Subject: Driverless truck for our narrow aisle fleet

Hello,

We rent out warehouse trucks, and customers now ask for one that works narrow aisles at night without a driver. We want a driverless forklift for very narrow aisles, with a three-way fork head that stacks to the left, to the right and straight ahead. We would take 200 a year.

It must carry 1,600 kg at a 600 mm load centre and lift it 8.5 m. Pallets are 1,000 × 1,200 mm, with the 1,200 along the forks. The racks are there already, with 1,850 mm between the stored loads, and a pallet has to change sides inside the aisle. Forks must fit ISO 2328 class 2. The aisles have magnetic tape in the floor.

Between jobs it passes doors 5 m high and stands in bays 3.8 m long, unladen and with the forks across. Floors and our lorry allow 9 t unladen.

With the mast low we need 7 km/h. A full lift with load should take no more than 45 s, and swinging the forks from one side to the other no more than 15 s. It runs on 48 V, 8 hours to a charge, and charges itself at our wall docks, whose two contacts sit 180 mm apart and 125 mm above the floor. With the rated load at full height it must stand on a 4% slope, forks in any position. ISO 3691-4 applies.

Our trucks get hard use: strange sites, dust, knocks, and a new customer every few months. Our own people must be able to sit on it and drive it by hand, and change damaged covers or the battery in a depot with ordinary tools.

We can pay about 150,000 dollars each. I take it you have your own welding and machine shops, and the usual suppliers of castings, forgings, mouldings, sheet metal, gears, hydraulics and electronics.

Regards,
Fleet purchasing

**Design reasoning**

## What a side pick does to the truck

The aisle sets the head. To put the fork heels at the load face, 925 mm from the middle, the pivot travels 670 mm each way. The load's centre then lies 670 + 855 = 1,525 mm out: 1,600 × 9.81 × 1.525 = 23.9 kN m across the mast, about 30 with the head's own weight. This case sizes the mast, the carriage and the traverse. At full height, full reach to the side is the worst case for tipping, and forks ahead for braking.

I plan on 7.1 t unladen. A first sum of the groups gives 8.1 t, so forces below use 9,690 kg laden.

## Layout under a 5 m door and 9 t

| Choice | Option | At the brief's limits | Result |
|---|---|---|---|
| Mast | Two stages | 4,250 stroke + 1,430 overlap + 130 foot = 5.8 m | Fails the door |
| | Three stages | 2,700 + 1,430 + 130 foot = 4.26 m | Taken |
| Load axle | Behind the mast, truck stretched by 0.4 m | Axle 0.78 m further back under 9,690 kg: 7.6 t m; the stretch wins back about 2, the rest asks some 3 t of ballast: 11 t | Too heavy |
| | In legs beside the mast | 1,780 wheelbase | Taken |
| Traverse | One hydraulic cylinder | Over 1,340 shut, 2,680 out | Longer than the aisle is wide |
| | Rollers alone, 500 apart | 1,340 + 500 + 123 = 1,963 | Wider than the aisle |
| | Two racks, one shaft | Rollers only 132 apart | Taken |

## Mast

One central ram lifts the carriage 3,100 mm inside the inner stage. Two outer rams then raise the stages by 5,400. Leaf chains double both strokes: 2 × 1,550 + 2 × 2,700 = 8,500.

The carriage's side rollers stand 900 apart, so 30 kN m presses 33 kN on a rail web. Rollers 44 × 90 keep that near 790 MPa. Box ties, posts, yokes and diagonals stiffen the frames sideways. Two braces tie the mast to the overhead guard.

## Keeping the head upright on a short base

A side load tips the head with 14.4 kN m. On rollers 132 apart that would be about 120 kN on one of them. Instead, both pinions are keyed to one upright shaft and mesh with racks 400 apart. To tip, the head would have to turn them opposite ways, so the racks take the moment: (14.4 − 23.5 × 0.066) / 0.4 = 32 kN each. The load rollers carry only weight. Two hold-down rollers run 1.2 mm clear under the upper track, for shocks and overloads.

## Axes: need against supply

| Axis | Needs | Has |
|---|---|---|
| Travel | 9,690 × 9.81 × 0.02 × 0.191 = 363 N m | 6.5 kW, 22:1: 580 rated, 1,400 peak; gearbox 1,600 |
| Steer, standing | 0.6 × 25.5 kN × 0.142 / 4 = 540 N m | 0.6 kW, 278:1: 450 rated, 900 peak |
| Free lift | (2 × 2,800 + 60) × 9.81 = 56 kN | Ø80 rod at 140 bar: 70 kN |
| Main lift | (865 + 2 × 3,560) × 9.81 = 78 kN | Two Ø63 rods at 140 bar: 87 kN |
| Traverse | About 3.4 kN, estimated | 1.5 kW, 100:1: 7 kN |
| Rotate | 500 N m to speed up in 1 s + 580 on a 4% slope | 1 kW, 752:1: 1,500 N m |

The pivot's two taper roller bearings, about 486 apart, take the 14.4 kN m as 30 kN each.

## Pieces and processes at 200 a year

| Family | Material | Process | What it asks of the shape |
|---|---|---|---|
| Chassis plates, legs | S355 | Laser or flame cut, welded | Flat outlines; seats milled after welding |
| Mast rails, ties, posts | S355 | Sawn stock and cut plate, welded | Square ends, a vent hole in each post |
| Traverse tracks | S355 | Welded, then milled | 2 mm of stock on the backs |
| Racks; pinions | C45; 42CrMo4 | Teeth cut; hobbed | Room for the hob to run out |
| Shafts, pins | 42CrMo4 | Turned | Fillets where the head's shafts bend most |
| Skirts; flanks | S235; DC01 | Laser cut, rolled | Plain arcs with short flats between them |
| Hood, battery lid, console, head cover | ABS | Thermoformed, trimmed | 3° draft or more, 3 to 4 mm sheet |

The price decides two of these. Castings for the chassis and injection moulds for the covers would put pattern and tool costs on only 200 trucks a year; cut plate and forming tools avoid most of that. Knocks decide another: below 300 mm the rear is 10 mm steel, and the plastic starts above it. Dust is unsolved: the sensor housing is vented and its lamp board bare, so it needs a filter or a coated board.

Motors, gearboxes, rams, rollers, chains, wheels, forks, battery, scanners and controls are bought.

## Lines to a moving head

Two power cores and one bus cable, 10 mm each, run over pulleys on the mast that bend them to 80 mm radius, then through an energy chain to the head. The head's two servo drivers ride in it, so no motor cable crosses the mast. The free lift hose has its own pulley, which bends it to 90 mm radius.

## Stopping

With the stages down all three brakes close: (2 × 350 / 0.2 + 60 × 22 / 0.191) / 9,690 = 1.07 m/s², as long as the drive wheel grips. Raised, that could lift the drive wheel, which I estimate to happen at 0.50 m/s² with the forks ahead. So the load wheel brakes first close alone, at 3,500 / 9,690 = 0.36 m/s², and speed is held to 2.5 km/h.

## Assembly and depot work

Weld the chassis; fit the load wheels, tank, pump and drive unit. Drop in the outer mast, then the middle stage, inner stage and carriage, and cap the rails. Bolt in ballast and battery. Slide the bridge into its tracks and lower the pinion shaft through its top. Cab, guard, covers and the roof's sensors come last.

The battery lifts out upward once its lid and bolts are off and its leads and the lift hose in front of it are moved aside. Covers come off with screws. As the drive tyre wears, 2 mm shims come out over the tip feet.

## Check against the brief

| Target | Verdict |
|---|---|
| 1,600 kg to 8.5 m | Strokes met; rams loaded to 126 of 140 bar; load test to come |
| 1,850 aisle | Fits as drawn: frame 95 clear each side; turning pallet √(1,455² + 500²) − 670 = 868, 57 clear while the pivot waits at its end. Steering error, sway and off-centre loads must be summed against that |
| Class 2 forks | Met: 407 high with 16 mm lips; square lips would meet the class only partly, so their backs are bevelled by 20° over the outer 6 mm, and the other 7 stay upright for the hooks |
| Tape guidance | Reader fitted; to be tested |
| 5 m door | Met: 4.42 m over the mast lamp |
| 3.8 m length | Met: 3.40 m |
| 9 t | Met on both estimates, 7.1 and 8.1 t; to be weighed |
| 7 km/h | Met with the mast low: 111 rpm × 1.2 m = 133 m/min, which is 8.0 km/h |
| Lift in 45 s | 29 s at the rams' full speed; laden to be tested |
| Change sides in 15 s | Met: 180 / 18 = 10 s, 11 with 1 s each to speed up and slow down |
| 48 V, 8 h | Not shown: 16.8 kWh allows 2.1 kW on average, but driving laden takes 4.2 at the wheel; a usual shift's energy must be added up, and a larger battery fitted if it needs more |
| Docks | Contacts 180 apart, 116 to 136 high; they lie 15 behind the outermost point of the bumper's contact strips, so the dock's must stand out further than that (to be asked), or the truck's move outward; to be tested |
| 4% slope | Estimated to tip at 4.7%; to be tested. The slope pulls 3.8 kN, the load wheel brakes hold 3.5: the drive wheel's grip with forks ahead must be proved by a sum, or those brakes made stronger. A truck nearer 7.1 t tips sooner, on a slope and in braking, so before release both limits must be worked out again at the weighed mass and ballast added, within the 9 t, until it stands on 4% and the load wheel brakes can't lift the drive wheel; the model doesn't have this added ballast yet |
| Manual driving, depot repair | Met: seat, pedals and console; screwed covers; the battery's 504 pass the 580 between guard and mast, on a hoist |
| ISO 3691-4 | To be tested, once stopping distances, detection of people and performance levels are worked out |
| 150,000 dollars | Not costed; served by cut plate, formed covers and bought drives |

Weak spots still open:
- A laden 5% ramp needs about 1,270 N m at the wheel, so it can be climbed only on peak torque.
- Standing steering also uses peak torque. Both motors' heating has to be calculated, and a bigger one chosen where it is too much.
- The carriage may sway about 44 mm on a side pick at full height, so the fork sensors must find the pallet there; if they can't, the mast needs stiffer ties.
- The side rollers press hard on unhardened webs, which need inspection; their rolling fatigue is to be calculated, and harder rails or longer rollers used if it falls short.

design.py (build123d, millimetres) builds the pieces and their assembly, and ends with product, the parts list, where each made piece names the folder of its shop programs. Its other words: bodies: what moves as one, the first standing still; joins: how the copies of a body hold; joints: a tree, each at 0 in the pose drawn; stops: copies that meet at the end of a range; couples: gears, screws, belts and cables; followers: pushed along until they touch; rolls: how it runs on the floor; cables: drawn only; order: each copy with the way it comes from, and how far; show: about six seconds of the product at work; along: threaded on before the wire is fixed; yearly: how many are made in a year; spec: the ratings, loads, sizes and flows of such a product; drives: what moves each axis; tools: tool points with their payload. Part 1 of 7:

FILE: design.py
"""Driverless very narrow aisle forklift with a three-way fork head: 1,600 kg to 8.5 m.

x runs to the right, y toward the forks, z up; the origin lies on the floor under the steering axis.
The plates of a weldment share the origin of their link (truck or head); turned, repeated and bought pieces have their own.
"""
import functools
import math

from build123d import *


# ---- Chassis
WHEELBASE = 1780
REAR_R, REAR_CENTRE, HALF, CORNER_R = 2100, 1700, 598, 180  # the rear is an arc about a point just behind the load axle
LAND = 20  # flat between two rolled radii
SKIN, GROUND = 3, 50
SIDE_T = 40
SIDE_OUT = HALF - SKIN
SIDE_IN = SIDE_OUT - SIDE_T
SIDE_Y, SIDE_TOP = (-150, 1450), 1225
BASE_T, BASE_Y = 60, (330, 1780)
BASE_TOP = GROUND + BASE_T
WALL_T, CAB_WALL_Y, MAST_WALL_Y = 30, 560, 1215  # the bulkheads' outer faces
DUCT_D, DUCT_Z, DUCT_X = 100, 910, (60, 480)  # ways for cables and hoses
DOOR_Y, DOOR_Z, DOOR_LAP = (620, 1155), (330, 1100), 45
BALLAST_T, BALLAST_HALF, BALLAST_Y = 50, 545, (605, 1160)
BATTERY_AT, BATTERY_SIZE, BATTERY_FEET = (0, 880, BASE_TOP + BALLAST_T), (900, 420, 640), (600, 464)
SKIRT_T, SKIRT_TOP, SKIRT_SEAM = 10, 300, 225
BUMPER_R, BUMPER_HALF, BUMPER_CORNER, BUMPER_END = 2140, 665, 120, -60
BUMPER_Z, BUMPER_T, STRIP_H, STRIP_T, STRIP_PITCH = (40, 100), 8, 20, 12, 36
SCANNER_S, SCANNER_OUT, SCANNER_WINDOW = 600, 21, (150, 135)
CHARGE_Y, CHARGE_PITCH = -417, 180
STEP_X, STEP_Y, STEP_Z, RISER_T, TREAD_T = -200, -230, 425, 4, 8
FLOOR_Z, FLOOR_T, FLOOR_EDGE = 710, 10, -140
LEDGE_SIZE, LEDGE_PITCH = (320, 30, 20), 240
TIP_FOOT_Y, TIP_GAP = -75, 15  # the rear corners land on these feet before the truck can tip sideways
TIP_FOOT, TIP_SOLE, TIP_EAR, TIP_PITCH = (140, 25), 40, 10, 112  # length and width, the sole's length, the ears' thickness, the screws
SHIM_T, SHIMS = 2, 5  # one comes out from over each foot for every 2 mm that the drive tyre wears
ISOLATOR_AT, ISOLATOR_STEM = (655, 1155), 20  # in the right side plate, over the battery door

# ---- Legs and load wheels
LOAD_D, LOAD_W, TRACK = 400, 145, 1305
LEG_T, LEG_OUT, LEG_COVER_T, LEG_Y, LEG_TOP = 40, 775, 25, (1355, WHEELBASE + 210), 422  # the fender lies 14 over the tyre
LEG_NOSE = (WHEELBASE + 90, 312)  # where the top of a leg starts to fall, and its height at the tip
FENDER_T, AXLE_D, JOURNAL_D, PULLER_PITCH = 8, 60, 75, 44
LOAD_BEARING, LOAD_SPAN = (60, 130, 31), 137  # 6312-2RS, and over both
LOAD_HUB_D, WHEEL_BRAKE, WHEEL_BRAKE_PCD, WHEEL_BRAKE_LEAD = 176, (280, 72), 250, (0, 115)  # the brake lies in the dish of the wheel

# ---- Drive and steering
DRIVE_D, DRIVE_W, WHEEL_PCD = 382, 142, 130
GEARBOX_TOP, BEVEL_X, HELICAL_RATIO, BEVEL_RATIO = 445, -115, 3.6, 6.1
STEER_M, RING_TEETH, STEER_TEETH, RING_T, STEER_ANGLE = 4, 100, 18, 35, -30
SLEW_BORE, SLEW_RACE, SLEW_OD, SLEW_T, SLEW_STEP, SLEW_PCD = 210, 297, 380, 40, 3, (240, 350)
SLEW_Z = GEARBOX_TOP + RING_T
SLEW_SEAT, MOTOR_PILOT, DRIVE_HOLES = 5, 8, 12  # the recess that centres the slewing ring, the spigot that centres the motor in it, the screws through it
DECK_Z, DECK_T, DECK_FRONT, DECK_BORE = SLEW_Z + SLEW_STEP + SLEW_T - SLEW_SEAT, 40, 300, 316
DECK_TOP = DECK_Z + DECK_T
MOTOR_D, MOTOR_FLANGE, MOTOR_L, CAP_L, BRAKE_L, BRAKE_PCD = 206, 15, 220, 75, 55, 145
STEER_FEET, STEER_BORE, END_WASHER = (60, 136), 80, (42, 4)
ENCODER_STUB, ENCODER_FOOT = (12, 20), 4  # the rotor's end above the brake, and the speed encoder's foot
BACKLASH = 0.2  # taken off each gear
QUENCH_R = 0.5  # inside corners of hardened pieces

# ---- Hydraulics and electrics
PUMP_AT, PUMP_PLATE, PUMP_PLATE_T, MOUNT_PITCH, MOUNT_H, PUMP_WAY = (400, 130), 280, 12, 230, 25, 170
TANK_AT, TANK_SIZE, TANK_T, TANK_PLATE_T = (357, 443), (330, 214, 640), 3, 8  # 43 l, of which the rams take 25
FILTER_AT, FILLER_AT, VALVE_AT = (100, -50), (-110, 55), (-100, -25)  # on the tank's lid
DRAIN_D, DRAIN_WAY, MANIFOLD_SIZE, WINDOW_HALF = 16, 80, (70, 160, 60), 225
NIPPLE_THREAD, NIPPLE_THREAD_Z, NIPPLE_BORE, NIPPLE_SPIGOT, NIPPLE_Z = (45, 2), (14, 32), 30, 40, 40  # DIN 3861 35L, for the suction hose
PANEL_AT, PANEL_SIZE, PANEL_T = (-180, 410), (680, 520), 10
FUSES_AT = [(-45, 720), (68, 800)]  # on the cab bulkhead, under the service lid
CONTROLLER, DRIVER, CONVERTER, FUSE_BLOCK = (200, 230, 80), (130, 110, 45), (180, 100, 55), (180, 90, 45)
CONTACTOR_H, RELAY_H, ISOLATOR_H, STUD_PITCH = 112, 62, 70, 36
COMPUTER, SAFETY_UNIT, BOARD_SIZE, BOARD_PITCH, STANDOFF_H = (260, 180, 70), (160, 130, 90), (140, 90, 1.6), (130, 80), 10
BOARD_TERMINALS = [20 * k - 45 for k in range(5)]  # line lamps, spot lamp, beacon, stack lights, status lamp

# ---- Covers and cab
HOOD_WALL, HOOD_Y, HOOD_RIGHT, HOOD_TOP, HOOD_EDGE, DRAFT = 4, -310, 302, 992, 18, 3
TRIM = 10  # a formed cover's tool runs on so far past its rim
HOOD_SLOPE = (-150, -103)  # the left wall, at the floor and at the top
SEAT_BOX_T, SEAT_AT, SEAT_FEET = 4, (150, 0), (260, 300)
FLANK_END, STRIP_START, STRIP_TOP = 555, -146, 380
RIGHT_SWEEP = [(152, 420), (200, 630), (250, 830), (300, 995), (338, 1068), (410, 1160), (505, 1243), (610, 1290), (760, 1305), (1100, 1285), (1480, 1235)]  # along the skin, up
LEFT_SWEEP = [(-545, 270), (-515, 500), (-486, 760), (-466, 1000), (-464, 1130), (-482, 1270), (-545, 1340), (-700, 1358), (-1050, 1325), (-1480, 1235)]
GRILLE_S, GRILLE_Z, FAN_SIZE, FAN_PITCH = 353, (597, 750), 92, 82.5
STOP_Z, BUTTON_HOLE = 665, 22.3
WAY_D, LEAD_WAY_D, SEAT_WAY, FLOOR_WAY, SHELF_WAY = 40, 11, (400, 530), (-490, 440), (-478, 375)  # ways for the harness
SERVICE_X, SERVICE_Y = (-55, 345, 510), (275, 445, 535)  # an opening over the fuses, filler, valve and filter
HATCH_X, HATCH_Y, HATCH_T, HATCH_LAP = (-440, -220), (320, 510), 4, 18  # and one over the junction box and the steering driver
LID_H, LID_WALL, RIM = 120, 3, 22
CONSOLE_AT, CONSOLE_SIZE, CONSOLE_H, CONSOLE_SLOPE, CONSOLE_WALL, SHELF_T = (-418, 205), (226, 460), 140, 15, 3, 8
DESK_PLATE, DESK_PLATE_T = ((-70, 65), (-175, 175)), 4  # takes a hand's force off the console's top

# ---- Guard and sensor housing
TUBE, TUBE_WALL, TUBE_R = (50, 80), 5, 8
GUARD_Y, GUARD_TOP, POST_FOOT, POST_BOLTS = (-140, 550), 2365, 1000, (30, 190)
GUARD_LOW = GUARD_TOP - TUBE[1]
POST_SLEEVE = (36, TUBE[0] + 2)  # bright bar, h9, welded through both walls of a post; its fitted bolt takes 28 kN of the mast's pull
SLAT, SLAT_Y = (10, 60), (-30, 30, 200, 350)
ROOF_Y, ROOF_T, ROOF_WAY, LAMP_WAY = (65, 545), 8, (440, 440), (0, 140)
HOUSING_HALF, HOUSING_Y, HOUSING_TOP, HOUSING_SLOPE, HOUSING_T, HOUSING_FLANGE, HOUSING_END_T = 500, (100, 510), 2770, (60, 35), 3, 32, 5
HOUSING_DOOR, HOUSING_DOWEL, ANTENNA_Y, ANTENNA_PITCH = ((-400, 400), (2440, 2700)), (8, 16), 450, 500  # on the side toward the mast
HOUSING_VENT, HOUSING_VENT_X, HOUSING_VENT_Z = (70, 10), (240, 400), 2420  # slots along the foot of its rear wall
LIDAR_Y, LIDAR_POST, LIDAR_WALL, LIDAR_Z, LIDAR_PLATE_T, SPOT_Z = 250, 60, 5, 3030, 6, 2990
SPOT_TILT, LINE_TILT = 49, 84  # below level: the spot falls 2 m behind the truck, the lines beside it
BEACON_AT, STACK_AT, STACK_X, LINE_LAMP_Y, LOCK_Z = (430, 300), (300, 2560), 615, 0, 2460
BRACE, BRACE_WALL, BRACE_LOW, BRACE_HIGH = 35, 3, (590, 500, 2305), (650, 1540, 4130)  # a rated load at full height pulls 20 kN along each
EAR, EAR_ROOT, EAR_END, EYE_REACH = (60, 20), 90, 28, 45  # an ear's width and thickness; from a bolt to the free end, and to the brace's tube

# ---- Mast
RAIL, RAIL_GAP = (174, 66, 25), 8
MAST_HALF, RAIL_BACK, MAST_FOOT, MAST_TOP = 510, 1465, 130, 4260
RAIL_Y, RAIL_FRONT = RAIL_BACK + RAIL[0] / 2, RAIL_BACK + RAIL[0]
OUTER_X, MIDDLE_X, INNER_X, CHEEK_X = (MAST_HALF - k * (RAIL[1] + RAIL_GAP) for k in range(4))
STAGE_STROKE, FREE_STROKE = 2700, 1550  # chains double both: 8,500 in all
TIE_H, TIE_T, FOOT_TIE_R = 150, 20, 50
TIE_FACE = MAST_WALL_Y + TIE_T
# A pick at full reach puts 30 kN m across the mast. Posts, yokes and diagonals between the rollers hold the carriage's sway to 45 at full height.
BOX_TIE, TOP_TIE, BOX_DEPTH = (TIE_H, 8, 16), (250, 6, 12), 100  # height, wall and corner of the outer mast's tubes
ANCHOR_TIE = (TIE_H, 12.5, BOX_TIE[2])  # EN 10210; the main chains' lugs stand on its wall
ARM_T, TOP_ARM_T, ARM_LEDGE = 60, 40, 5
FOOT_TIE_Z, OUTER_TIE_Z, TOP_TIE_Z = (MAST_FOOT, 1050), (2080, 3335), MAST_TOP - ARM_LEDGE - TOP_TIE[0]
LOW_TIE_Z, PLAIN_TIE_Z = (MAST_FOOT + 20, 680, 1190), 2785  # behind the battery and the sensor housing
MAST_POST, MAST_POST_X = (150, 5, 10), 360  # width, wall and corner of the tubes that stand between the outer mast's upper ties
MIDDLE_TIE_T, MIDDLE_TIE_Y, MIDDLE_TIE_Z = 25, 1355, (LOW_TIE_Z[1], 2090, PLAIN_TIE_Z, 3300, 4060)
YOKE_T, YOKE_BACK, YOKE_WAIST, DIAGONAL, DIAGONAL_X = 100, 1320, (315, 345), (45, 20), 340  # a yoke keeps the rails from twisting at their side rollers
DIAGONAL_RISE = LOW_TIE_Z[1] - LOW_TIE_Z[0] - YOKE_T
YOKE_Z = (LOW_TIE_Z[0], LOW_TIE_Z[1] + TIE_H + DIAGONAL_RISE)
INNER_TIE_Z, CLAMP_TIE_Z, RAM_TIE_Z, SPINE = (*LOW_TIE_Z[::2], PLAIN_TIE_Z, 3300), LOW_TIE_Z[1], 2090, (90, 12)
INNER_TOP_Z, INNER_TOP_T = 4100, 40  # the carriage's upper side roller bears beside this tie
FOOT_RELIEF = 12  # round the mast foot, for the 10 mm fillets of the legs and the bulkhead
HEIGHT_SWITCH_X, HEIGHT_SWITCH_GAP = 90, 4  # under the lower yoke: they are made only while the stages are down
FOOT_BOLT_X, FOOT_BOLT_Y, MAST_DOWEL_AT, MAST_DOWEL = 400, (1425, 1668), (0, 1300), (20, 50)
HEAD_T, INNER_FOOT_T = 25, 60
HEAD_Z = MIDDLE_TIE_Z[-1] - HEAD_T
RAM_X, RAM_Y, RAM_D, RAM_ROD, RAM_TOP = 385, 1295, 100, 63, 3950
FREE_D, FREE_ROD, FREE_TOP, SPIGOT_D = 110, 80, 2260, 40
CHAIN_R, CHAIN_X, FREE_CHAIN_X, SHEAVE_Z, CROSSHEAD_Z = 75, 248, 112, 3790, 2350
LUG, LUG_REACH, TAKE_UP = (60, 58, 25), 30, 45  # a chain is set on its anchors' studs
SHEAVE_Y, FREE_Y = RAIL_BACK - TIE_T - LUG_REACH - CHAIN_R, RAIL_BACK + LUG_REACH + CHAIN_R
SHEAVE, SHEAVE_BEARING, SPACER_L, HANGER_T, PULLEY_W = (156, 132, 50), (40, 90, 36.5), 9, 15, 47  # rim, tread, width; 3308-2RS
SHEAVE_FLANGE, ROD_HOLE = 4.5, 28
CHAIN_D, HOSE_D, CORE_D, LANE_PITCH = 18, 20, 10, 14  # what runs over the sheaves and pulleys
CABLE_R, HOSE_R = 80, 90  # their bends there: 8 d for the cables, and the rating of a DN12 thermoplastic mast hose (SAE 100R18)
KEEPER, KEEPER_GAP, STRIP_KEEPER_T, CLAMP, CLAMP_PITCH = (45, 10), 3, 6, (74, 30, 38), 58
MAST_ROLLER_D, STAGE_ROLLER_Z, CARRIAGE_ROLLER_Z = 123, (255, 1430), (315, 1030)
SIDE_ROLLER, SIDE_BRACKET, STAGE_SIDE_Z, CARRIAGE_SIDE_Z = (44, 90), (56, 120), (162, 1522), (222, 1122)  # 32 kN presses 770 MPa on a web
STUB_D, PEG_D, PEG_PITCH, PEG_L = 25, 14, 90, 15  # these place the rollers for welding
RAIL_CAP_T, RAIL_CAP_BUFFER = 20, (0, 46)
FRONT_STOP_HALF, FRONT_STOP_Z, FRONT_STOP_T = 42, 1300, 4  # behind the outer rails and facing outward, 230 from the traverse frame's path
READER_Z, READER_OUT, READER_T, MARKER_X = 1635, 725, 8, 745
WIRE_AT = (180, 1725)

# ---- Traverse frame
CHEEK_T, BEAM, BEAM_Z, FRAME_HALF, END_T, STAND_T = 35, (100, 8, 16), (485, 955), 810, 15, 25
CHEEK_TIE, CHEEK_TIE_AT, CHEEK_WINDOW = (60, 120, 8, 16), (1670, 312), ((1530, 1650), (650, 890))  # the tie shares a lower side roller's 34 kN between both cheeks
BEAM_Y = FREE_Y + CHAIN_R + LUG_REACH
WAY, WAY_STOCK, GUIDE_D = (140, 55, 16), 2, 107.7  # a traverse track, what is milled off its back after welding (and twice that off flanges and rack seat), and its rollers
WAY_Y = BEAM_Y + BEAM[0] + WAY[0] / 2
WAY_Z = (BEAM_Z[0] + WAY[1], BEAM_Z[1] + BEAM[0] - WAY[1])  # the backs of the lower and the upper track
RACK_M, RACK, RACK_HALF, RACK_SCREW_PITCH, PINION_TEETH = 5, (60, 60), FRAME_HALF - 5, 210, 24  # the racks close the bridge against fingers to the ends of its travel
RACK_HOLE_Y, DOWEL, DOWEL_PITCH = -36, (16, 60), 60  # the dowels take the teeth's 36 kN; both racks are pinned with the pinions in mesh
PITCH_Y = WAY_Y + WAY[0] / 2 + 10
RACK_BACK = PITCH_Y + RACK_M - RACK[0]
TRAVERSE = 1340  # the heels reach the loads' faces, 1,850 apart; a turning 1000 x 1200 pallet clears them by 57
BUFFER_Y, BUFFER_PITCH = WAY_Y + 40, 220
DRAG_X, DRAG_Y, DRAG_D, DRAG_BRACKET, DRAG_ARM_T, CHEEK_WAIST = 40, BEAM_Y + 63, 36, (40, 46, 40), 8, BEAM_Y + 30  # the energy chain lies on the lower beam
DRAG_Z = (BEAM_Z[0] + BEAM[0], BEAM_Z[0] + BEAM[0] + 6 * DRAG_D + DRAG_BRACKET[2])  # the feet of its two brackets

# ---- Bridge, from the pivot's axis
REACH = 590  # pinion shaft to pivot
PIVOT_Y = PITCH_Y + RACK_M * PINION_TEETH / 2 + REACH
BRIDGE_HALF, BRIDGE_T, TOP_HALF, PLATE_T, ROOT_Y, ARM_Z = 130, 20, 140, 25, (-780, -440), 580
BRIDGE_Z = (BEAM_Z[0] - RAIL_GAP, BEAM_Z[1] + BEAM[0] + RAIL_GAP)  # between the foot and the top plates
BRIDGE_TOP = BRIDGE_Z[1] + PLATE_T
GUIDE_STUD = PLATE_T + 15  # with a thin nut it passes 15 over the legs
GUIDE_X, SHAFT_D, SHAFT_BEARING, CARTRIDGE_D, CARTRIDGE_T, CARTRIDGE_PCD, CARTRIDGE_FLANGE = 75, 65, (65, 100, 18), 135, 20, 165, 190
FINGER_GAP, TONGUE_Y, ROLLER_PLATE_T, PLATE_WAY_X, WALL_WAY_X, LOAD_ROLLER_X, SWITCH_X = 8, -710, 25, 82, 68, 66, -100
# The moment of a side load goes into the upper and the lower rack as a couple: both pinions are keyed to one shaft, so the bridge cannot tip off its rollers.
HOLD_DOWN_GAP = 1.2  # under the upper track: more than backlash and flexing take up, so the load rollers carry only the weight
ROLLER_SCREW_Z, ROLLER_SCREW_PITCH = 667, 70  # the roller plate's screws lie between the load and the hold-down rollers, where a driver reaches them
PINION_SHAFT_D, SHOULDER_D, PIVOT_COLLAR, BARREL_BORE = 78, 88, 120, 127
SHAFT_FILLET, HUB_FILLET = 2, 4  # where the bending of the two shafts peaks: 92 MPa in the pinion shaft, 148 in the pivot
PIVOT_D, BARREL_D, BARREL_FLANGE, BARREL_PCD, BARREL_Z = 100, 190, (244, 20), 216, 570
PIVOT_BEARING, UPPER_BEARING = (100, 150, 32), (90, 140, 32)  # 32020 and 32018
TURN_STOP_Y, TURN_STOP_Z, TURN_STOP_T = -335, 455, 40
TURN_M, PIVOT_TEETH, IDLER_TEETH, WHEEL_TEETH, MOTOR_TEETH = 4, 58, 18, 42, 18
IDLER_Y = -TURN_M * (PIVOT_TEETH + IDLER_TEETH) / 2
TURN_MOTOR_Y = IDLER_Y - TURN_M * (WHEEL_TEETH + MOTOR_TEETH) / 2
GEAR_Z, GEAR_W, GEAR_HUB_L, WHEEL_Z, WHEEL_W, GEAR_SEAT, NUT_THREAD = 1124, 40, 100, 1202, 30, 80, (75, 2)
IDLER_PIN_D, IDLER_BOSS, TURN_MOTOR_D, TURN_FEET, STRAP_T = 40, (78, 100, 70), 120, 110, 5
IDLER_SEAT_D, IDLER_COLLAR = 50, 56  # the pin is overhung, and both meshes bend it the same way
BARREL_TOP, STRAP_Z = BRIDGE_TOP + BARREL_FLANGE[1], WHEEL_Z + WHEEL_W + 0.5
MOTOR_WAY, PALLET_WAY = (-70, -400), (60, -230)  # ways for leads
BAY_AT, BAY_SIZE, BAY_HATCH_T = (-345, 700), (150, 130), 8  # an opening in each side of the arm; its hatch carries a driver and cools it
COVER_Z, COVER_WALL, POST_D, POST_AT = (1070, 1270), 3, 22, [(-88, -222), (88, -222), (-88, -490)]

# ---- Carrier and forks
HUB_Z, HUB_D, HUB_PLATE_T, RIB_Z, RIB_T, CAM_D, CAM_T, CAM_DIP = (230, 530), 170, 15, (260, 450), 25, 200, 20, 4
HUB_RELIEF, HUB_END = 30, (150, 25)  # between the two lands of its bore; the ends by which it is held to bore them after welding
CARRIER_X, CARRIER_HALF, CARRIER_Z, BACK_T = 205, 370, 86, 30
CARRIER_H, LIP = 407, (16, 13)  # ISO 2328 class 2
LIP_BEVEL = (6, 20)  # height and angle, on the outer edge of a lip's back; the rest stays upright for the forks' hooks
FORK, FORK_Z, SPREAD, NOTCH_PITCH, NOTCH_W = (1200, 125, 50), 10, 650, 65, 16  # over both forks: 390, 520 or 650
FORK_Y = (SPREAD - FORK[1]) / 2
DETENT_Y, LOAD_CENTRE, PALLET_SWITCH_Z = -135, 600, FORK_Z + FORK[2] + 12  # the switch sees the pallet's middle block
FORK_CAMERA_Z, FORK_LEAD_Y, SENSOR_HUB_AT, TIP_SENSOR = 225, 60, (150, 170), (40, 16, 12)

# ---- Fits, on the shaft's diameter
SLIP, RUN, PRESS, PILOT = 0.02, 0.05, 0.07, 0.2
PLAY, SENSING_GAP = 0.5, 1.5  # beside a cut or welded face; before a proximity switch
SEATED = 0.03  # bearing seats: N7 under an outer ring, m6 in a cone

# ---- Standard parts
PITCH = {3: 0.5, 4: 0.7, 5: 0.8, 6: 1, 8: 1.25, 10: 1.5, 12: 1.75, 16: 2, 20: 2.5, 24: 3}
CLEARANCE = {3: 3.4, 4: 4.5, 5: 5.5, 6: 6.6, 8: 9, 10: 11, 12: 13.5, 16: 17.5, 20: 22, 24: 25}
CAP_HEAD = {3: 5.5, 4: 7, 5: 8.5, 6: 10, 8: 13, 10: 16, 12: 18, 16: 24}
BUTTON_HEAD = {3: 5.7, 4: 7.6, 5: 9.5, 6: 10.5, 8: 14, 10: 17.5}
HEXAGON = {10: (16, 6.4, 8.4), 12: (18, 7.5, 10.8), 16: (24, 10, 14.8), 20: (30, 12.5, 18), 24: (36, 15, 21.5)}  # flats, head, nut
CIRCLIP = {40: (37.5, 1.75), 90: (93.5, 3)}  # DIN 471 and 472: groove, thickness
KEYS = {"pinion": (18, 11, 100), "motor": (14, 9, 70), "gear": (22, 14, 90), "hub": (28, 16, 160)}  # DIN 6885 A; the gear's two bear 92 MPa at peak
SPLINE = (6, 28, 34, 7)  # DIN ISO 14, centred on its inner diameter: splines, both diameters, width; 67 MPa at the rotate drive's peak
WASHER, WASHER_T = {6: (6.4, 12), 8: (8.4, 16)}, 1.6  # ISO 7089
FITTED_D, FITTED_THREAD = 17, 27  # DIN 609 M16: its shank, in a hole reamed through both pieces, and its thread's length
KEY_SEAT, KEYWAY_R, KEY_CHAMFER = {14: 5.5, 18: 7, 22: 9, 28: 10}, 0.5, 0.7  # depth in the shaft, corners in the hub, the key's edges
TOOLING_D = 7  # holes that hold a plate on the mill
VENT_D = 7  # lets the air out of a tube that is welded shut

# ======== Ways of drawing

CUT, COMMON = Mode.SUBTRACT, Mode.INTERSECT
STAND = (Align.CENTER, Align.CENTER, Align.MIN)
X, Y, Z = Vector(1, 0, 0), Vector(0, 1, 0), Vector(0, 0, 1)
SIDES = (1, -1)  # right, left
HERE, FLIP = Location(), Rot(180, 0, 0)


def side_view(x):
    return Plane.YZ.offset(x)


def rear_view(y):
    return Plane.XZ.offset(-y)


def top_view(z):
    return Plane.XY.offset(z)


def facing(point, way, across=None):
    """A place at the point with its z along way."""
    return Plane(point, across or (Y if abs(way.X) > 0.9 else X), way).location


def both(half):
    return -half, half


def corners(width, depth):
    return [(i * width / 2, j * depth / 2) for i in SIDES for j in SIDES]


def pair(pitch):
    return [(i * pitch / 2, 0) for i in SIDES]


def circle_of(d, count, start=0):
    return [tuple(Vector(d / 2, 0).rotate(Axis.Z, start + 360 * k / count))[:2] for k in range(count)]


def spots(place, points, z=0):
    return [place * Pos(x, y, z) for x, y in points]


def behind(place, points, thickness):
    """Places for screws that come from the far side of the plate that a unit stands on."""
    return [spot * FLIP for spot in spots(place, points, -thickness)]


def figure(plane, points):
    """A polygon; a third number rounds its corner."""
    with BuildSketch(plane) as sketch:
        Polygon(*[p[:2] for p in points], align=None)
        for x, y, *radius in points:
            if radius and radius[0]:
                fillet(sketch.vertices().sort_by_distance((x, y, 0))[0], radius[0])
    return sketch.sketch


def panel(plane, u, v, r=0):
    """A rectangle between two pairs of limits."""
    return figure(plane, [(u[0], v[0], r), (u[1], v[0], r), (u[1], v[1], r), (u[0], v[1], r)])


def bent(plane, path, t, r):
    """The section of a bent sheet: the metal lies left of the path, r is the inside radius."""
    points = [Vector(p) for p in path]
    ways = [(b - a).normalized() for a, b in zip(points, points[1:])]
    face, back = [], []
    for p, a, b in zip(points, ways[:1] + ways, ways + ways[-1:]):
        turn, q = a.cross(b).Z, p + Z.cross(a + b) * (t / (1 + a.dot(b)))
        radii = (0, 0) if abs(turn) < 1e-6 else (r + t, r) if turn > 0 else (r, r + t)
        face.append((p.X, p.Y, radii[0]))
        back.append((q.X, q.Y, radii[1]))
    return figure(plane, face + back[::-1])


def profile(*points):
    """The half section of a round piece, as (diameter, z); a third number chamfers its corner."""
    ring, out = [Vector(p[0] / 2, p[1]) for p in points], []
    for k, p in enumerate(ring):
        near = (ring[k - 1], ring[(k + 1) % len(ring)])
        out += [p + (q - p).normalized() * points[k][2] for q in near] if len(points[k]) > 2 else [p]
    return figure(Plane.XZ, [(p.X, p.Y) for p in out])


def sleeve(bore, d, z0, z1, c=0.5):
    return profile((bore, z0, c), (d, z0, c), (d, z1, c), (bore, z1, c))


def block(x, y, z, r=0, mode=Mode.ADD):
    """A box between three pairs of limits, its edges rounded by r."""
    (x0, x1), (y0, y1), (z0, z1) = sorted(x), sorted(y), sorted(z)
    box = Solid.make_box(x1 - x0, y1 - y0, z1 - z0, Plane((x0, y0, z0)))
    add(box.fillet(r, box.edges()) if r else box, mode=mode)


def drum(places, d, z0, z1, mode=Mode.ADD):
    """A cylinder from z0 to z1 at each place."""
    with Locations(*[place * Pos(0, 0, min(z0, z1)) for place in (places if isinstance(places, list) else [places])]):
        Cylinder(d / 2, abs(z1 - z0), align=STAND, mode=mode)


def tube_section(plane, width, depth, wall, r):
    with BuildSketch(plane) as sketch:
        RectangleRounded(width, depth, r)
        RectangleRounded(width - 2 * wall, depth - 2 * wall, r - wall, mode=CUT)
    return sketch.sketch


def channel_section(width, height, wall):
    a, b = width / 2, width / 2 - wall
    return figure(Plane.XY, [(-a, 0), (a, 0), (a, height), (b, height), (b, wall), (-b, wall), (-b, height), (-a, height)])


def teeth(module, count, z):
    """An involute spur gear of 20 degrees, a tooth on +x."""
    pitch, angle = module * count / 2, math.radians(20)
    base, root, tip = pitch * math.cos(angle), pitch - 1.25 * module, pitch + module
    involute = lambda a: math.tan(a) - a
    half = lambda r: (math.pi * module / 2 - BACKLASH) / (2 * pitch) + involute(angle) - involute(math.acos(min(base / r, 1)))
    at = lambda r, a: (r * math.cos(a), r * math.sin(a))
    blend = module * (0.38 + 2.6 / (count + 2))  # the root radius that a hob leaves
    centre, step, edges = root + blend, 2 * math.pi / count, []
    roll = math.sqrt(max(centre ** 2 - base ** 2, 0)) - blend
    start, foot = (math.hypot(base, roll),) * 2 if roll > 0 else (base, math.sqrt(centre ** 2 - blend ** 2))
    aside = half(centre) + blend / base if roll > 0 else half(base) + math.asin(blend / centre)
    radii = [start + (tip - start) * (k / 5) ** 1.5 for k in range(6)]
    for a in (k * step for k in range(count)):
        for way in SIDES:
            edges.append(Edge.make_spline([Vector(at(r, a + way * half(r))) for r in radii]))
            if foot < start:
                edges.append(Edge.make_line(at(foot, a + way * half(start)), at(start, a + way * half(start))))
            edges.append(Edge.make_tangent_arc(at(root, a + way * aside), at(1, a + way * (aside - math.pi / 2)), at(foot, a + way * half(start))))
        edges.append(Edge.make_three_point_arc(at(tip, a - half(tip)), at(tip, a), at(tip, a + half(tip))))
        edges.append(Edge.make_three_point_arc(at(root, a + aside), at(root, a + step / 2), at(root, a + step - aside)))
    with BuildSketch(top_view(z)) as sketch:
        add(Face(Wire(edges)))
    return sketch.sketch


def key_plan(kind, d, z):
    """A key's outline on the floor of its seat, on the +x side of a shaft of diameter d."""
    width, _, length = KEYS[kind]
    with BuildSketch(side_view(d / 2 - KEY_SEAT[width])) as sketch:
        with Locations((0, z)):
            SlotOverall(length, width, rotation=90)
    return sketch.sketch


def keyway_reach(kind, d):
    width, height, _ = KEYS[kind]
    return d / 2 - KEY_SEAT[width] + height + 0.3


def keyway(kind, d, z, twin=False):
    reach = keyway_reach(kind, d)
    extrude(panel(top_view(z[0]), (-reach if twin else 0, reach), both(KEYS[kind][0] / 2), KEYWAY_R), z[1] - z[0], mode=CUT)


def splines(reach, width, z, mode):
    """Straight-sided, each opposite pair as one bar across the axis."""
    for k in range(SPLINE[0] // 2):
        extrude(panel(top_view(z[0]).rotated((0, 0, 360 * k / SPLINE[0])), both(reach), both(width / 2), KEYWAY_R), z[1] - z[0], mode=mode)


def round_shoulders(part, d, *heights, r=QUENCH_R):
    """The inside corners where a hub of diameter d meets a face."""
    fillet([edge for edge in part.edges().filter_by(GeomType.CIRCLE) if abs(2 * edge.radius - d) < 0.01 and any(abs(edge.center().Z - z) < 0.01 for z in heights)], r)


def groove(d, z, way=1):
    """The corners of a circlip's groove whose near flank lies at z."""
    bottom, width = CIRCLIP[round(d)][0], way * (CIRCLIP[round(d)][1] + 0.1)
    return [(d, z), (bottom, z), (bottom, z + width), (d, z + width)]


class Plan:
    """An outline seen from above: rear arc, land, corner and side. s runs along it from the middle of the rear, + to the right."""

    def __init__(self, rear, half, corner):
        self.rear, self.corner = rear, corner
        self.angle = math.asin((half - corner) / math.hypot(rear - corner, LAND)) - math.atan2(LAND, rear - corner)
        self.knots = [rear * self.angle, rear * self.angle + LAND, rear * self.angle + LAND + corner * (math.pi / 2 - self.angle)]

    def frame(self, s):
        """The point at s, and the way out there."""
        run, (a, b, c) = abs(s), self.knots
        turn = min(run, a) / self.rear + (min(max(run, b), c) - b) / self.corner
        out, first = (Vector(math.sin(t), -math.cos(t)) for t in (turn, min(turn, self.angle)))
        point = Y * REAR_CENTRE + first * (self.rear - self.corner) + Z.cross(first) * (min(max(run, a), b) - a) + out * self.corner + Y * max(run - c, 0)
        return [Vector(math.copysign(v.X, s), v.Y) for v in (point, out)]

    def point(self, s, inset=0, z=0):
        point, out = self.frame(s)
        return point - out * inset + Z * z

    def place(self, s, z, inset=0):
        out = self.frame(s)[1]
        return facing(self.point(s, inset, z), out, Z.cross(out))

    def at_side(self, y):
        return self.knots[2] + y - self.point(self.knots[2]).Y

    def edges(self, s0, s1, inset):
        stops = sorted({s0, s1, *(k * side for k in self.knots for side in SIDES if min(s0, s1) < k * side < max(s0, s1))})
        for a, b in zip(stops, stops[1:]):
            p, middle, q = (self.point(s, inset) for s in (a, (a + b) / 2, b))
            yield Edge.make_line(p, q) if (p + q - middle * 2).length < 1e-6 else Edge.make_three_point_arc(p, middle, q)

    def sketch(self, edges, z):
        with BuildSketch(top_view(z)) as sketch:
            add(Face(Wire(edges)))
        return sketch.sketch

    def band(self, s0, s1, outer, inner, z):
        """The section of a rolled wall between two insets."""
        ends = [Edge.make_line(self.point(s, outer), self.point(s, inner)) for s in (s0, s1)]
        return self.sketch([*self.edges(s0, s1, outer), *self.edges(s0, s1, inner), *ends], z)

    def inside(self, inset, y, z):
        """All that lies inside the outline and behind y."""
        s = self.at_side(y)
        return self.sketch([*self.edges(-s, s, inset), Edge.make_line(self.point(-s, inset), self.point(s, inset))], z)

    def blade(self, line):
        """A surface square to the wall along a line drawn on its flat."""
        flat = [line.position_at(k / 120) for k in range(121)]
        return Face.make_surface_from_curves(*[Edge.make_spline([self.point(p.X, inset, p.Y) for p in flat], parameters=list(range(121))) for inset in both(3 * SKIN)])


class Screws:
    """Like screws: each place lies under a head or its washer, z pointing out; grip is what they clamp."""

    every = []

    def __init__(self, name, kind, d, length, grip, places, washer=0):
        self.name, self.kind, self.d, self.length, self.grip, self.places, self.washer = name, kind, d, length, grip, places, washer
        Screws.every.append(self)

    def copies(self, frame=HERE):
        return [frame * place * Pos(0, 0, self.washer) * make_screw(self.kind, self.d, self.length) for place in self.places]


def clear(*sets):
    for screws in sets:
        drum(screws.places, CLEARANCE[screws.d], 1, -screws.grip - 1, CUT)


def tap(*sets, deeper=0):
    """Blind threads, two pitches past the screw's tip, and the tap drill three more."""
    for screws in sets:
        pitch, tip = PITCH[screws.d], -screws.length - deeper
        drum(screws.places, screws.d, 1 - screws.grip, tip - 2 * pitch, CUT)
        drum(screws.places, screws.d - pitch, -screws.grip, tip - 5 * pitch, CUT)


def tap_through(thickness, *sets):
    for screws in sets:
        drum(screws.places, screws.d, 1 - screws.grip, -screws.grip - thickness - 1, CUT)


def tooling_holes(points, z, thickness):
    drum(spots(HERE, points), TOOLING_D, z, z + thickness, CUT)


def sockets(points, d, depth):
    """Tapped holes in the underside of a bought unit."""
    drum(spots(HERE, points), d, 0, depth, CUT)


def eyes(points, d, height):
    """Screw holes through the foot of a bought unit."""
    drum(spots(HERE, points), CLEARANCE[d], 0, height, CUT)


def feet(size):
    """The screw holes of an electronic module."""
    return corners(size[0] - 16, size[1] - 16)


# ======== Places

BODY, BUMPER = Plan(REAR_R, HALF, CORNER_R), Plan(BUMPER_R, BUMPER_HALF, BUMPER_CORNER)
HEAD = Pos(-TRAVERSE / 2, PIVOT_Y, 0)
BATTERY = Pos(*BATTERY_AT)
LOAD_HUBS = [facing((side * TRACK / 2, WHEELBASE, LOAD_D / 2), X * side) for side in SIDES]
WHEEL_BRAKES = [facing((side * SIDE_IN, WHEELBASE, LOAD_D / 2), X * side, Y * side) for side in SIDES]
WHEEL_BRAKE_HOLES = [circle_of(WHEEL_BRAKE_PCD, 1, turn)[0] for turn in (-25, 45, 135, 205)]
TIP_FEET = [facing((side * (SIDE_IN + SIDE_T / 2), TIP_FOOT_Y, GROUND - SHIMS * SHIM_T), -Z, Y * side) for side in SIDES]
TIP_SHIMS = [foot * Pos(0, 0, -k * SHIM_T) for foot in TIP_FEET for k in range(SHIMS, 0, -1)]
ISOLATOR = facing((SIDE_IN, *ISOLATOR_AT), -X, Z)
DRIVE_HUB = facing((0, 0, DRIVE_D / 2), X)
MOTOR = Pos(0, 0, SLEW_Z + SLEW_T)
BRAKE = MOTOR * Pos(0, 0, MOTOR_L + CAP_L)
SPEED_ENCODER = BRAKE * Pos(0, 0, BRAKE_L) * Rot(0, 0, 90)
SLEW_HOLES = circle_of(SLEW_PCD[0], DRIVE_HOLES, 45)  # every third screw holds the motor, the others the gearbox alone
GEARBOX_HOLES = [hole for k, hole in enumerate(SLEW_HOLES) if k % 3]
STEER_MOTOR = Rot(0, 0, STEER_ANGLE) * Pos(STEER_M * (RING_TEETH + STEER_TEETH) / 2, 0, DECK_TOP)
STEER_PINION = STEER_MOTOR * Pos(0, 0, GEARBOX_TOP - DECK_TOP) * Rot(0, 0, 180 + STEER_ANGLE * RING_TEETH / STEER_TEETH + 180 / STEER_TEETH)
STEER_SWITCH = Pos(0, SLEW_OD / 2 + 10, DECK_TOP)
PUMP_SEAT = Pos(*PUMP_AT, DECK_TOP + MOUNT_H + PUMP_PLATE_T)
MOUNTS = spots(Pos(*PUMP_AT, DECK_TOP), corners(MOUNT_PITCH, MOUNT_PITCH))
TANK = Pos(*TANK_AT, BASE_TOP + TANK_PLATE_T)
TANK_LID = TANK * Pos(0, 0, TANK_SIZE[2] + TANK_PLATE_T)
FILTER, FILLER, VALVE = spots(TANK_LID, [FILTER_AT, FILLER_AT, VALVE_AT])
DRAIN, PRESSURE_SENSOR = TANK * Pos(0, 0, -TANK_PLATE_T) * FLIP, VALVE * Pos(-26, -24, 72)
TANK_BACK, NIPPLE_SEAT = TANK * Rot(0, 0, 180), facing((TANK_AT[0] - PUMP_AT[0], TANK_SIZE[1] / 2, NIPPLE_Z), Y)
NIPPLE = TANK_BACK * NIPPLE_SEAT
DUCTS = [facing((x, CAB_WALL_Y + WALL_T, DUCT_Z), Y) for x in DUCT_X]
PANEL = facing((PANEL_AT[0], CAB_WALL_Y - PANEL_T, PANEL_AT[1]), -Y)
CONTROLLERS = spots(PANEL, [(-10, 110), (210, 110)])
STEER_DRIVER, JUNCTION, DC_CONVERTER, KEY_RELAY, CHARGE_CONTACTOR = spots(PANEL, [(-220, 150), (-220, 10), (-200, -130), (-200, -220), (30, -210)])
CONTACTORS = spots(PANEL, [(180, -130), (30, -130)])
FUSE, BRANCH_FUSES = spots(facing((0, CAB_WALL_Y, 0), -Y), FUSES_AT)
TAPE_READER = facing((0, BASE_Y[0], GROUND + BASE_T / 2), -Y)
SCANNERS = [Pos(BODY.point(side * SCANNER_S, -SCANNER_OUT, BUMPER_Z[1])) * Rot(0, 0, side * 56) for side in SIDES]
FRONT_SCANNER = Pos(0, BASE_Y[1] - 52, BASE_TOP) * Rot(0, 0, 180)
CHARGER = Pos(0, CHARGE_Y, BUMPER_Z[1])
LEDGES = [Pos(-SIDE_IN + LEDGE_SIZE[1] / 2, 100, FLOOR_Z - FLOOR_T) * Rot(0, 0, 90), Pos(-345, CAB_WALL_Y - LEDGE_SIZE[1] / 2, FLOOR_Z - FLOOR_T),
          Pos(SIDE_IN - LEDGE_SIZE[1] / 2, 100, HOOD_TOP - SEAT_BOX_T) * Rot(0, 0, 90)]
SEAT, PEDALS = Pos(*SEAT_AT, HOOD_TOP), Pos(-385, 120, FLOOR_Z)
FANS = [BODY.place(GRILLE_S, z, SKIN + 0.5) * FLIP for z in GRILLE_Z]
REAR_STOP = BODY.place(0, STOP_Z, SKIN)
CONSOLE = Pos(*CONSOLE_AT, SIDE_TOP + SHELF_T)
DESK = Pos(0, 0, CONSOLE_H) * Rot(0, CONSOLE_SLOPE, 0)  # the console's sloping top
DESK_SPOTS = [(-5, -125), (40, 150), (-45, 25), (40, 70), (-50, 115)]
DESK_CLAMPS = (True, False, False, True, True)  # whose nuts hold the desk plate
STEERING_WHEEL, CAB_STOP, KEY_SWITCH, JOYSTICK, DISPLAY = CONTROLS = spots(CONSOLE * DESK, DESK_SPOTS)
LID = Pos(0, (CAB_WALL_Y + MAST_WALL_Y) / 2, SIDE_TOP)
POSTS = [Pos(side * (SIDE_IN - TUBE[0] / 2), y, POST_FOOT) * Rot(0, 0, 90 + side * 90) for side in SIDES for y in (GUARD_Y[0] + TUBE[1] / 2, GUARD_Y[1] - TUBE[1] / 2)]
GUARD_MID = Vector(0, sum(GUARD_Y) / 2, GUARD_TOP - TUBE[1] / 2)
CROSS_BEAMS = [facing((0, y - way * TUBE[0] / 2, GUARD_MID.Z), X, Y * way) for y, way in zip(GUARD_Y, (-1, 1))]
SIDE_BEAMS = [facing(GUARD_MID + X * side * (SIDE_IN - TUBE[0] / 2), Y, X * side) for side in SIDES]
CAMERA = facing((0, GUARD_Y[0], GUARD_MID.Z), -Y)
LINE_LAMPS = [facing((side * SIDE_IN, LINE_LAMP_Y, GUARD_MID.Z), X * side, Y * side) for side in SIDES]
ROOF_TOP = GUARD_TOP + ROOF_T
NAV_COMPUTER, SAFETY_CONTROLLER, BOARD_SEAT = spots(Pos(0, 300, ROOF_TOP), [(-270, 0), (0, 0), (240, 0)])
BOARD = BOARD_SEAT * Pos(0, 0, STANDOFF_H)
LIDAR, BEACON = Pos(0, LIDAR_Y, LIDAR_Z + LIDAR_PLATE_T), Pos(*BEACON_AT, HOUSING_TOP)
SPOT_LAMP = facing((0, LIDAR_Y - LIDAR_POST / 2, SPOT_Z), -Y)
STACKS = [facing((side * (HOUSING_HALF + HOUSING_END_T), *STACK_AT), X * side, Y * side) for side in SIDES]
STATUS_LAMP = facing((0, HOUSING_Y[0], LOCK_Z), -Y)
ANTENNAS = spots(Pos(0, ANTENNA_Y, HOUSING_TOP), pair(ANTENNA_PITCH))
FLANGE_ROWS = (HOUSING_Y[0] - 22, HOUSING_Y[1] + 22)

HOUSING_DOWELS = [Pos(side * (HOUSING_HALF - 60), y, GUARD_TOP) for side, y in zip(SIDES, FLANGE_ROWS)]
WAY_BUSHES = [Pos(*SEAT_WAY, HOOD_TOP), SEAT, Pos(*FLOOR_WAY, FLOOR_Z), PEDALS * Pos(0, 0, -FLOOR_T) * FLIP, Pos(*SHELF_WAY, SIDE_TOP + SHELF_T), *spots(Pos(0, 0, ROOF_TOP), [ROOF_WAY, LAMP_WAY])]
POST_BUSH = Pos(0, LIDAR_Y, HOUSING_TOP - HOUSING_T) * FLIP
BEAM_BUSHES = [lamp * Pos(0, 0, -TUBE[0]) * FLIP for lamp in (CAMERA, *LINE_LAMPS)]
BRACE_RUN = Vector(BRACE_HIGH) - Vector(BRACE_LOW)
BRACE_FACE = X.cross(BRACE_RUN).normalized()
BRACE_ENDS = [[Vector(side * x, y, z) for x, y, z in (BRACE_LOW, BRACE_HIGH)] for side in SIDES]
BRACES = [facing(low + BRACE_FACE * BRACE / 2, (high - low).normalized(), BRACE_FACE) for low, high in BRACE_ENDS]
BRACE_EYES = [brace * end for brace in BRACES for end in (HERE, Pos(0, 0, BRACE_RUN.length) * FLIP)]
GUARD_EARS, MAST_EARS = ([facing(ends[k], BRACE_FACE, X * side) for ends, side in zip(BRACE_ENDS, SIDES)] for k in (0, 1))
TOP_UNIT = Pos(0, TIE_FACE - BOX_DEPTH - 50, TOP_TIE_Z + TOP_TIE[0] + READER_T)
FRONT_STOPS = [facing((side * MAST_HALF, RAIL_BACK - FRONT_STOP_HALF, FRONT_STOP_Z), X * side, Y * side) for side in SIDES]
MAST_POST_Z = ((PLAIN_TIE_Z + TIE_H, OUTER_TIE_Z[1]), (OUTER_TIE_Z[1] + TIE_H, TOP_TIE_Z))
MAST_POSTS = [[Pos(side * MAST_POST_X, TIE_FACE - BOX_DEPTH / 2, low) for side in SIDES] for low, _ in MAST_POST_Z]
DIAGONALS = [Pos(0, MIDDLE_TIE_Y + MIDDLE_TIE_T / 2, z) * Rot(0, 0, turn) for z, turn in ((YOKE_Z[0] + YOKE_T, 0), (MIDDLE_TIE_Z[0] + TIE_H, 180))]
HEIGHT_SWITCHES = spots(Pos(0, (YOKE_BACK + MIDDLE_TIE_Y + MIDDLE_TIE_T) / 2, MAST_FOOT), pair(2 * HEIGHT_SWITCH_X))
READER = Pos(READER_OUT - 95, RAIL_Y, READER_Z + READER_T)
WIRE_ENCODER = Pos(*WIRE_AT, BASE_TOP)
RAILS = [Pos(side * x, RAIL_Y, MAST_FOOT) * Rot(0, 0, side * 90) for x in (OUTER_X, MIDDLE_X, INNER_X) for side in SIDES]
RAIL_CAPS, RAIL_CAP_HOLES = [rail * Pos(0, 0, MAST_TOP - MAST_FOOT) for rail in RAILS[2:]], [(x, 45) for x in both((RAIL[0] - RAIL[2]) / 2)] + [(0, RAIL[2] / 2)]
MAST_ROLLERS, SIDE_ROLLERS = ([facing((side * x, RAIL_Y, z), X * side, Z) for x, heights in ((MIDDLE_X, stage), (INNER_X, stage), (CHEEK_X, carriage)) for side in SIDES for z in heights]
                              for stage, carriage in ((STAGE_ROLLER_Z, CARRIAGE_ROLLER_Z), (STAGE_SIDE_Z, CARRIAGE_SIDE_Z)))
PEGS = [(0, y) for y in both(PEG_PITCH / 2)]
RAMS, FREE_RAM = [Pos(side * RAM_X, RAM_Y, MAST_FOOT) for side in SIDES], Pos(0, FREE_Y, MAST_FOOT + INNER_FOOT_T)
SHEAVES = [facing((side * x, y, z), X * side) for x, y, z in ((CHAIN_X, SHEAVE_Y, SHEAVE_Z), (FREE_CHAIN_X, FREE_Y, CROSSHEAD_Z)) for side in SIDES]
SHEAVE_SIDE = SHEAVE_BEARING[2] / 2 + SPACER_L  # from a sheave's middle to the far face of its spacer
PIN_CLIP = SHEAVE_SIDE + PLAY + HANGER_T  # and to that of its hanger
LANE_SPACERS = [SHEAVES[2] * Pos(0, 0, SHEAVE_SIDE + k * SPACER_L) for k in range(2)]  # they keep the cables and their clamps 13 from the chain's pins
PULLEYS, HOSE_PULLEY = [SHEAVES[0] * Pos(0, 0, -PIN_CLIP - PLAY - PULLEY_W), LANE_SPACERS[-1] * Pos(0, 0, SPACER_L + PLAY)], SHEAVES[1] * Pos(0, 0, -PIN_CLIP - PLAY - PULLEY_W)
LANE_X = CHAIN_X - PIN_CLIP - PLAY - PULLEY_W / 2  # the cables run on the right, the hose on the left
CABLE_CLAMPS = [facing((LANE_X, y, z), Y * way) for y, z, way in ((TIE_FACE, FOOT_TIE_Z[1] + 110, 1), (RAIL_BACK - TIE_T, CLAMP_TIE_Z + 110, -1), (RAIL_BACK, CLAMP_TIE_Z + 40, 1), (BEAM_Y, BEAM_Z[0] + 198, -1))]
HOSE_CLAMPS = [Pos(-2 * LANE_X, 0, 0) * clamp for clamp in CABLE_CLAMPS[:2]]
MANIFOLD = facing((-LANE_X, MAST_WALL_Y, DUCT_Z), Y, -X)
LUGS = [Pos(side * x, y, z) * Rot(0, 0, turn) for x, y, z, turn in ((CHAIN_X, SHEAVE_Y - CHAIN_R, OUTER_TIE_Z[1] + 90, 0), (CHAIN_X, SHEAVE_Y + CHAIN_R, INNER_TIE_Z[0] + 110, 180),
                                                                   (FREE_CHAIN_X, FREE_Y - CHAIN_R, RAM_TIE_Z + 60, 0), (FREE_CHAIN_X, FREE_Y + CHAIN_R, BEAM_Z[0] + 62, 180)) for side in SIDES]
SLACK_X = 57  # from a chain to its switch
CHAIN_SWITCHES = [lug * facing((SLACK_X, -LUG_REACH, 0), Y, -X) for lug in (LUGS[0], LUGS[6])]
WAYS = [facing((0, WAY_Y, z), X, Y * way) for z, way in zip(WAY_Z, (-1, 1))]
RACKS = [Pos(0, PITCH_Y, z) for z in (WAY_Z[0], WAY_Z[1] - RACK[1])]
RACK_HOLES, DOWEL_HOLES = [((k - 3.5) * RACK_SCREW_PITCH, RACK_HOLE_Y) for k in range(8)], [(x, RACK_HOLE_Y) for x in both(DOWEL_PITCH / 2)]
DOWELS = spots(RACKS[0], DOWEL_HOLES, 1 - WAY[2]) + behind(RACKS[1], DOWEL_HOLES, 1 - WAY[2] - RACK[1])
WAY_HOLES = [(side * (WAY[0] - WAY[2]) / 2, WAY[1] - 14) for side in SIDES] + [(0, WAY[2] / 2)]
BEAMS, BEAM_BACK = [Pos(0, BEAM_Y + BEAM[0] / 2, z + BEAM[0] / 2) for z in BEAM_Z], facing((0, -BEAM[0] / 2, 0), -Y)
MARKERS = spots(BEAMS[1] * BEAM_BACK, pair(2 * MARKER_X))
BRIDGE_MID, FLANGE_Y = sum(BRIDGE_Z) / 2, WAY_Y + (WAY[0] - WAY[2]) / 2  # the latter is the tracks' front flange
BUFFERS = [facing((side * FRAME_HALF, BUFFER_Y, BRIDGE_MID + z), X * -side) for side in SIDES for z in both(BUFFER_PITCH / 2)]
BUFFER_H = FRAME_HALF - TRAVERSE / 2 - BRIDGE_HALF
CARRIER_REAR = CARRIER_X - LIP[0] - BACK_T
TURN_BUFFERS = [facing((side * (CARRIER_REAR - BUFFER_H), TURN_STOP_Y, TURN_STOP_Z), X * side) for side in SIDES]
MAST_BUFFERS = [place for cap in RAIL_CAPS for place in behind(cap, [RAIL_CAP_BUFFER], 0)]
TONGUE_Z = (WAY_Z[0] + RACK[1] + FINGER_GAP, WAY_Z[1] - RACK[1] - FINGER_GAP)
ROLLER_PLATE, ROLLER_PLATE_Z = facing((0, TONGUE_Y - ROLLER_PLATE_T, 0), -Y), [z + way * 20 for z, way in zip(WAY_Z, SIDES)]
LOAD_ROLLERS = spots(ROLLER_PLATE, [(x, WAY_Z[0] + WAY_STOCK + MAST_ROLLER_D / 2) for x in both(LOAD_ROLLER_X)])  # the head's weight rolls on the back of the lower track
HOLD_DOWN_ROLLERS = spots(ROLLER_PLATE, [(x, WAY_Z[1] - WAY_STOCK - HOLD_DOWN_GAP - MAST_ROLLER_D / 2) for x in both(LOAD_ROLLER_X)])  # they roll under the upper track when a shock or an overload lifts the head
DRAG_ENDS = [Pos(DRAG_X + DRAG_BRACKET[0] / 2, DRAG_Y, DRAG_Z[0]), Pos(DRAG_X - DRAG_BRACKET[0] / 2, DRAG_Y - PIVOT_Y, DRAG_Z[1]) * FLIP]  # on the lower beam, and on the head
HEAD_WAY_Z = DRAG_Z[1] - DRAG_BRACKET[2] / 2
PLATE_WAY, WALL_WAY, TOP_WAY, ARM_WAY = HEAD_WAYS = [ROLLER_PLATE * Pos(PLATE_WAY_X, HEAD_WAY_Z), facing((WALL_WAY_X, ROOT_Y[1], HEAD_WAY_Z), Y), Pos(*MOTOR_WAY, BRIDGE_TOP), Pos(*PALLET_WAY, ARM_Z + BRIDGE_T)]
GUIDES = [facing((side * GUIDE_X, WAY_Y - PIVOT_Y, z), Z * way) for z, way in zip(BRIDGE_Z, (1, -1)) for side in SIDES]
SHAFT = Pos(0, -REACH, 0) * Rot(0, 0, -90)
PINIONS = [SHAFT * Pos(0, 0, BRIDGE_Z[0]), SHAFT * Pos(0, 0, BRIDGE_Z[1]) * FLIP]
SHAFT_BEARINGS = [SHAFT * Pos(0, 0, z) for z in (BRIDGE_Z[0] - SHAFT_BEARING[2], BRIDGE_Z[1])]
TRAVERSE_MOTOR = Pos(0, -REACH, BRIDGE_TOP + CARTRIDGE_T)
LIMIT_SWITCH = Pos(SWITCH_X, FLANGE_Y - PIVOT_Y, BRIDGE_TOP)
GREASE_POINT = facing((0, (BARREL_D - PILOT) / 2, BRIDGE_MID), Y)
BAYS = [facing((side * BRIDGE_HALF, *BAY_AT), X * side, Y) for side in SIDES]
HEAD_DRIVERS = [bay * Rot(0, 180, 0) for bay in BAYS]  # traverse on the right, rotate on the left
PIVOT_BEARINGS = [Pos(0, 0, BARREL_Z + 20), Pos(0, 0, BARREL_TOP) * FLIP]
IDLER = Pos(0, IDLER_Y, 0) * Rot(0, 0, 90)
TURN_MOTOR = Pos(0, TURN_MOTOR_Y, BRIDGE_TOP)
TURN_PINION = Pos(0, TURN_MOTOR_Y, WHEEL_Z) * Rot(0, 0, 90 + 180 / MOTOR_TEETH)
ANGLE_SENSOR = Pos(0, 0, STRAP_Z + STRAP_T) * Rot(0, 0, 90)
CAM_HOLES = circle_of(136, 4, 45)
DETENT = facing((0, DETENT_Y, HUB_Z[1] + CAM_T / 2), Y)
FORKS = [Pos(CARRIER_X, side * FORK_Y, FORK_Z) for side in SIDES]
PALLET_SWITCH, FORK_CAMERA = (facing((CARRIER_X - LIP[0], 0, z), X) for z in (PALLET_SWITCH_Z, FORK_CAMERA_Z))
FORK_LEAD_WAYS, SENSOR_HUB = spots(FORK_CAMERA, pair(2 * FORK_LEAD_Y)), facing((CARRIER_REAR, *SENSOR_HUB_AT), -X)

# ======== Screws: class 10.9 (hexagon and button heads) and 12.9 (caps), set with thread locker, which also seals those in the tank's lid

CAP, HEX, BUTTON, FITTED = "ISO4762", "ISO4017", "ISO7380", "DIN609"
SCANNER_FEET, LIDAR_FEET, UNIT_FEET, LAMP_FEET, SPOT_FEET = [(-25, -15), (25, -15)], pair(86), pair(60), pair(70), [(0, -48), (0, -68)]
PUMP_FEET, PUMP_MOTOR_FEET, FILTER_FEET, VALVE_FEET, PEDAL_FEET = pair(106), circle_of(200, 4, 45), circle_of(96, 2, 45), [(-45, -35), (45, 35)], [(0, -130), (0, 130)]
MANIFOLD_FEET, SLACK_FEET, CONTACTOR_FEET, ANGLE_FEET = [(-22, -68), (22, 68)], [(-10, -22), (10, -22)], pair(90), pair(44)
BAY_HOLES = corners(BAY_SIZE[0] - 30, BAY_SIZE[1] + HATCH_LAP)
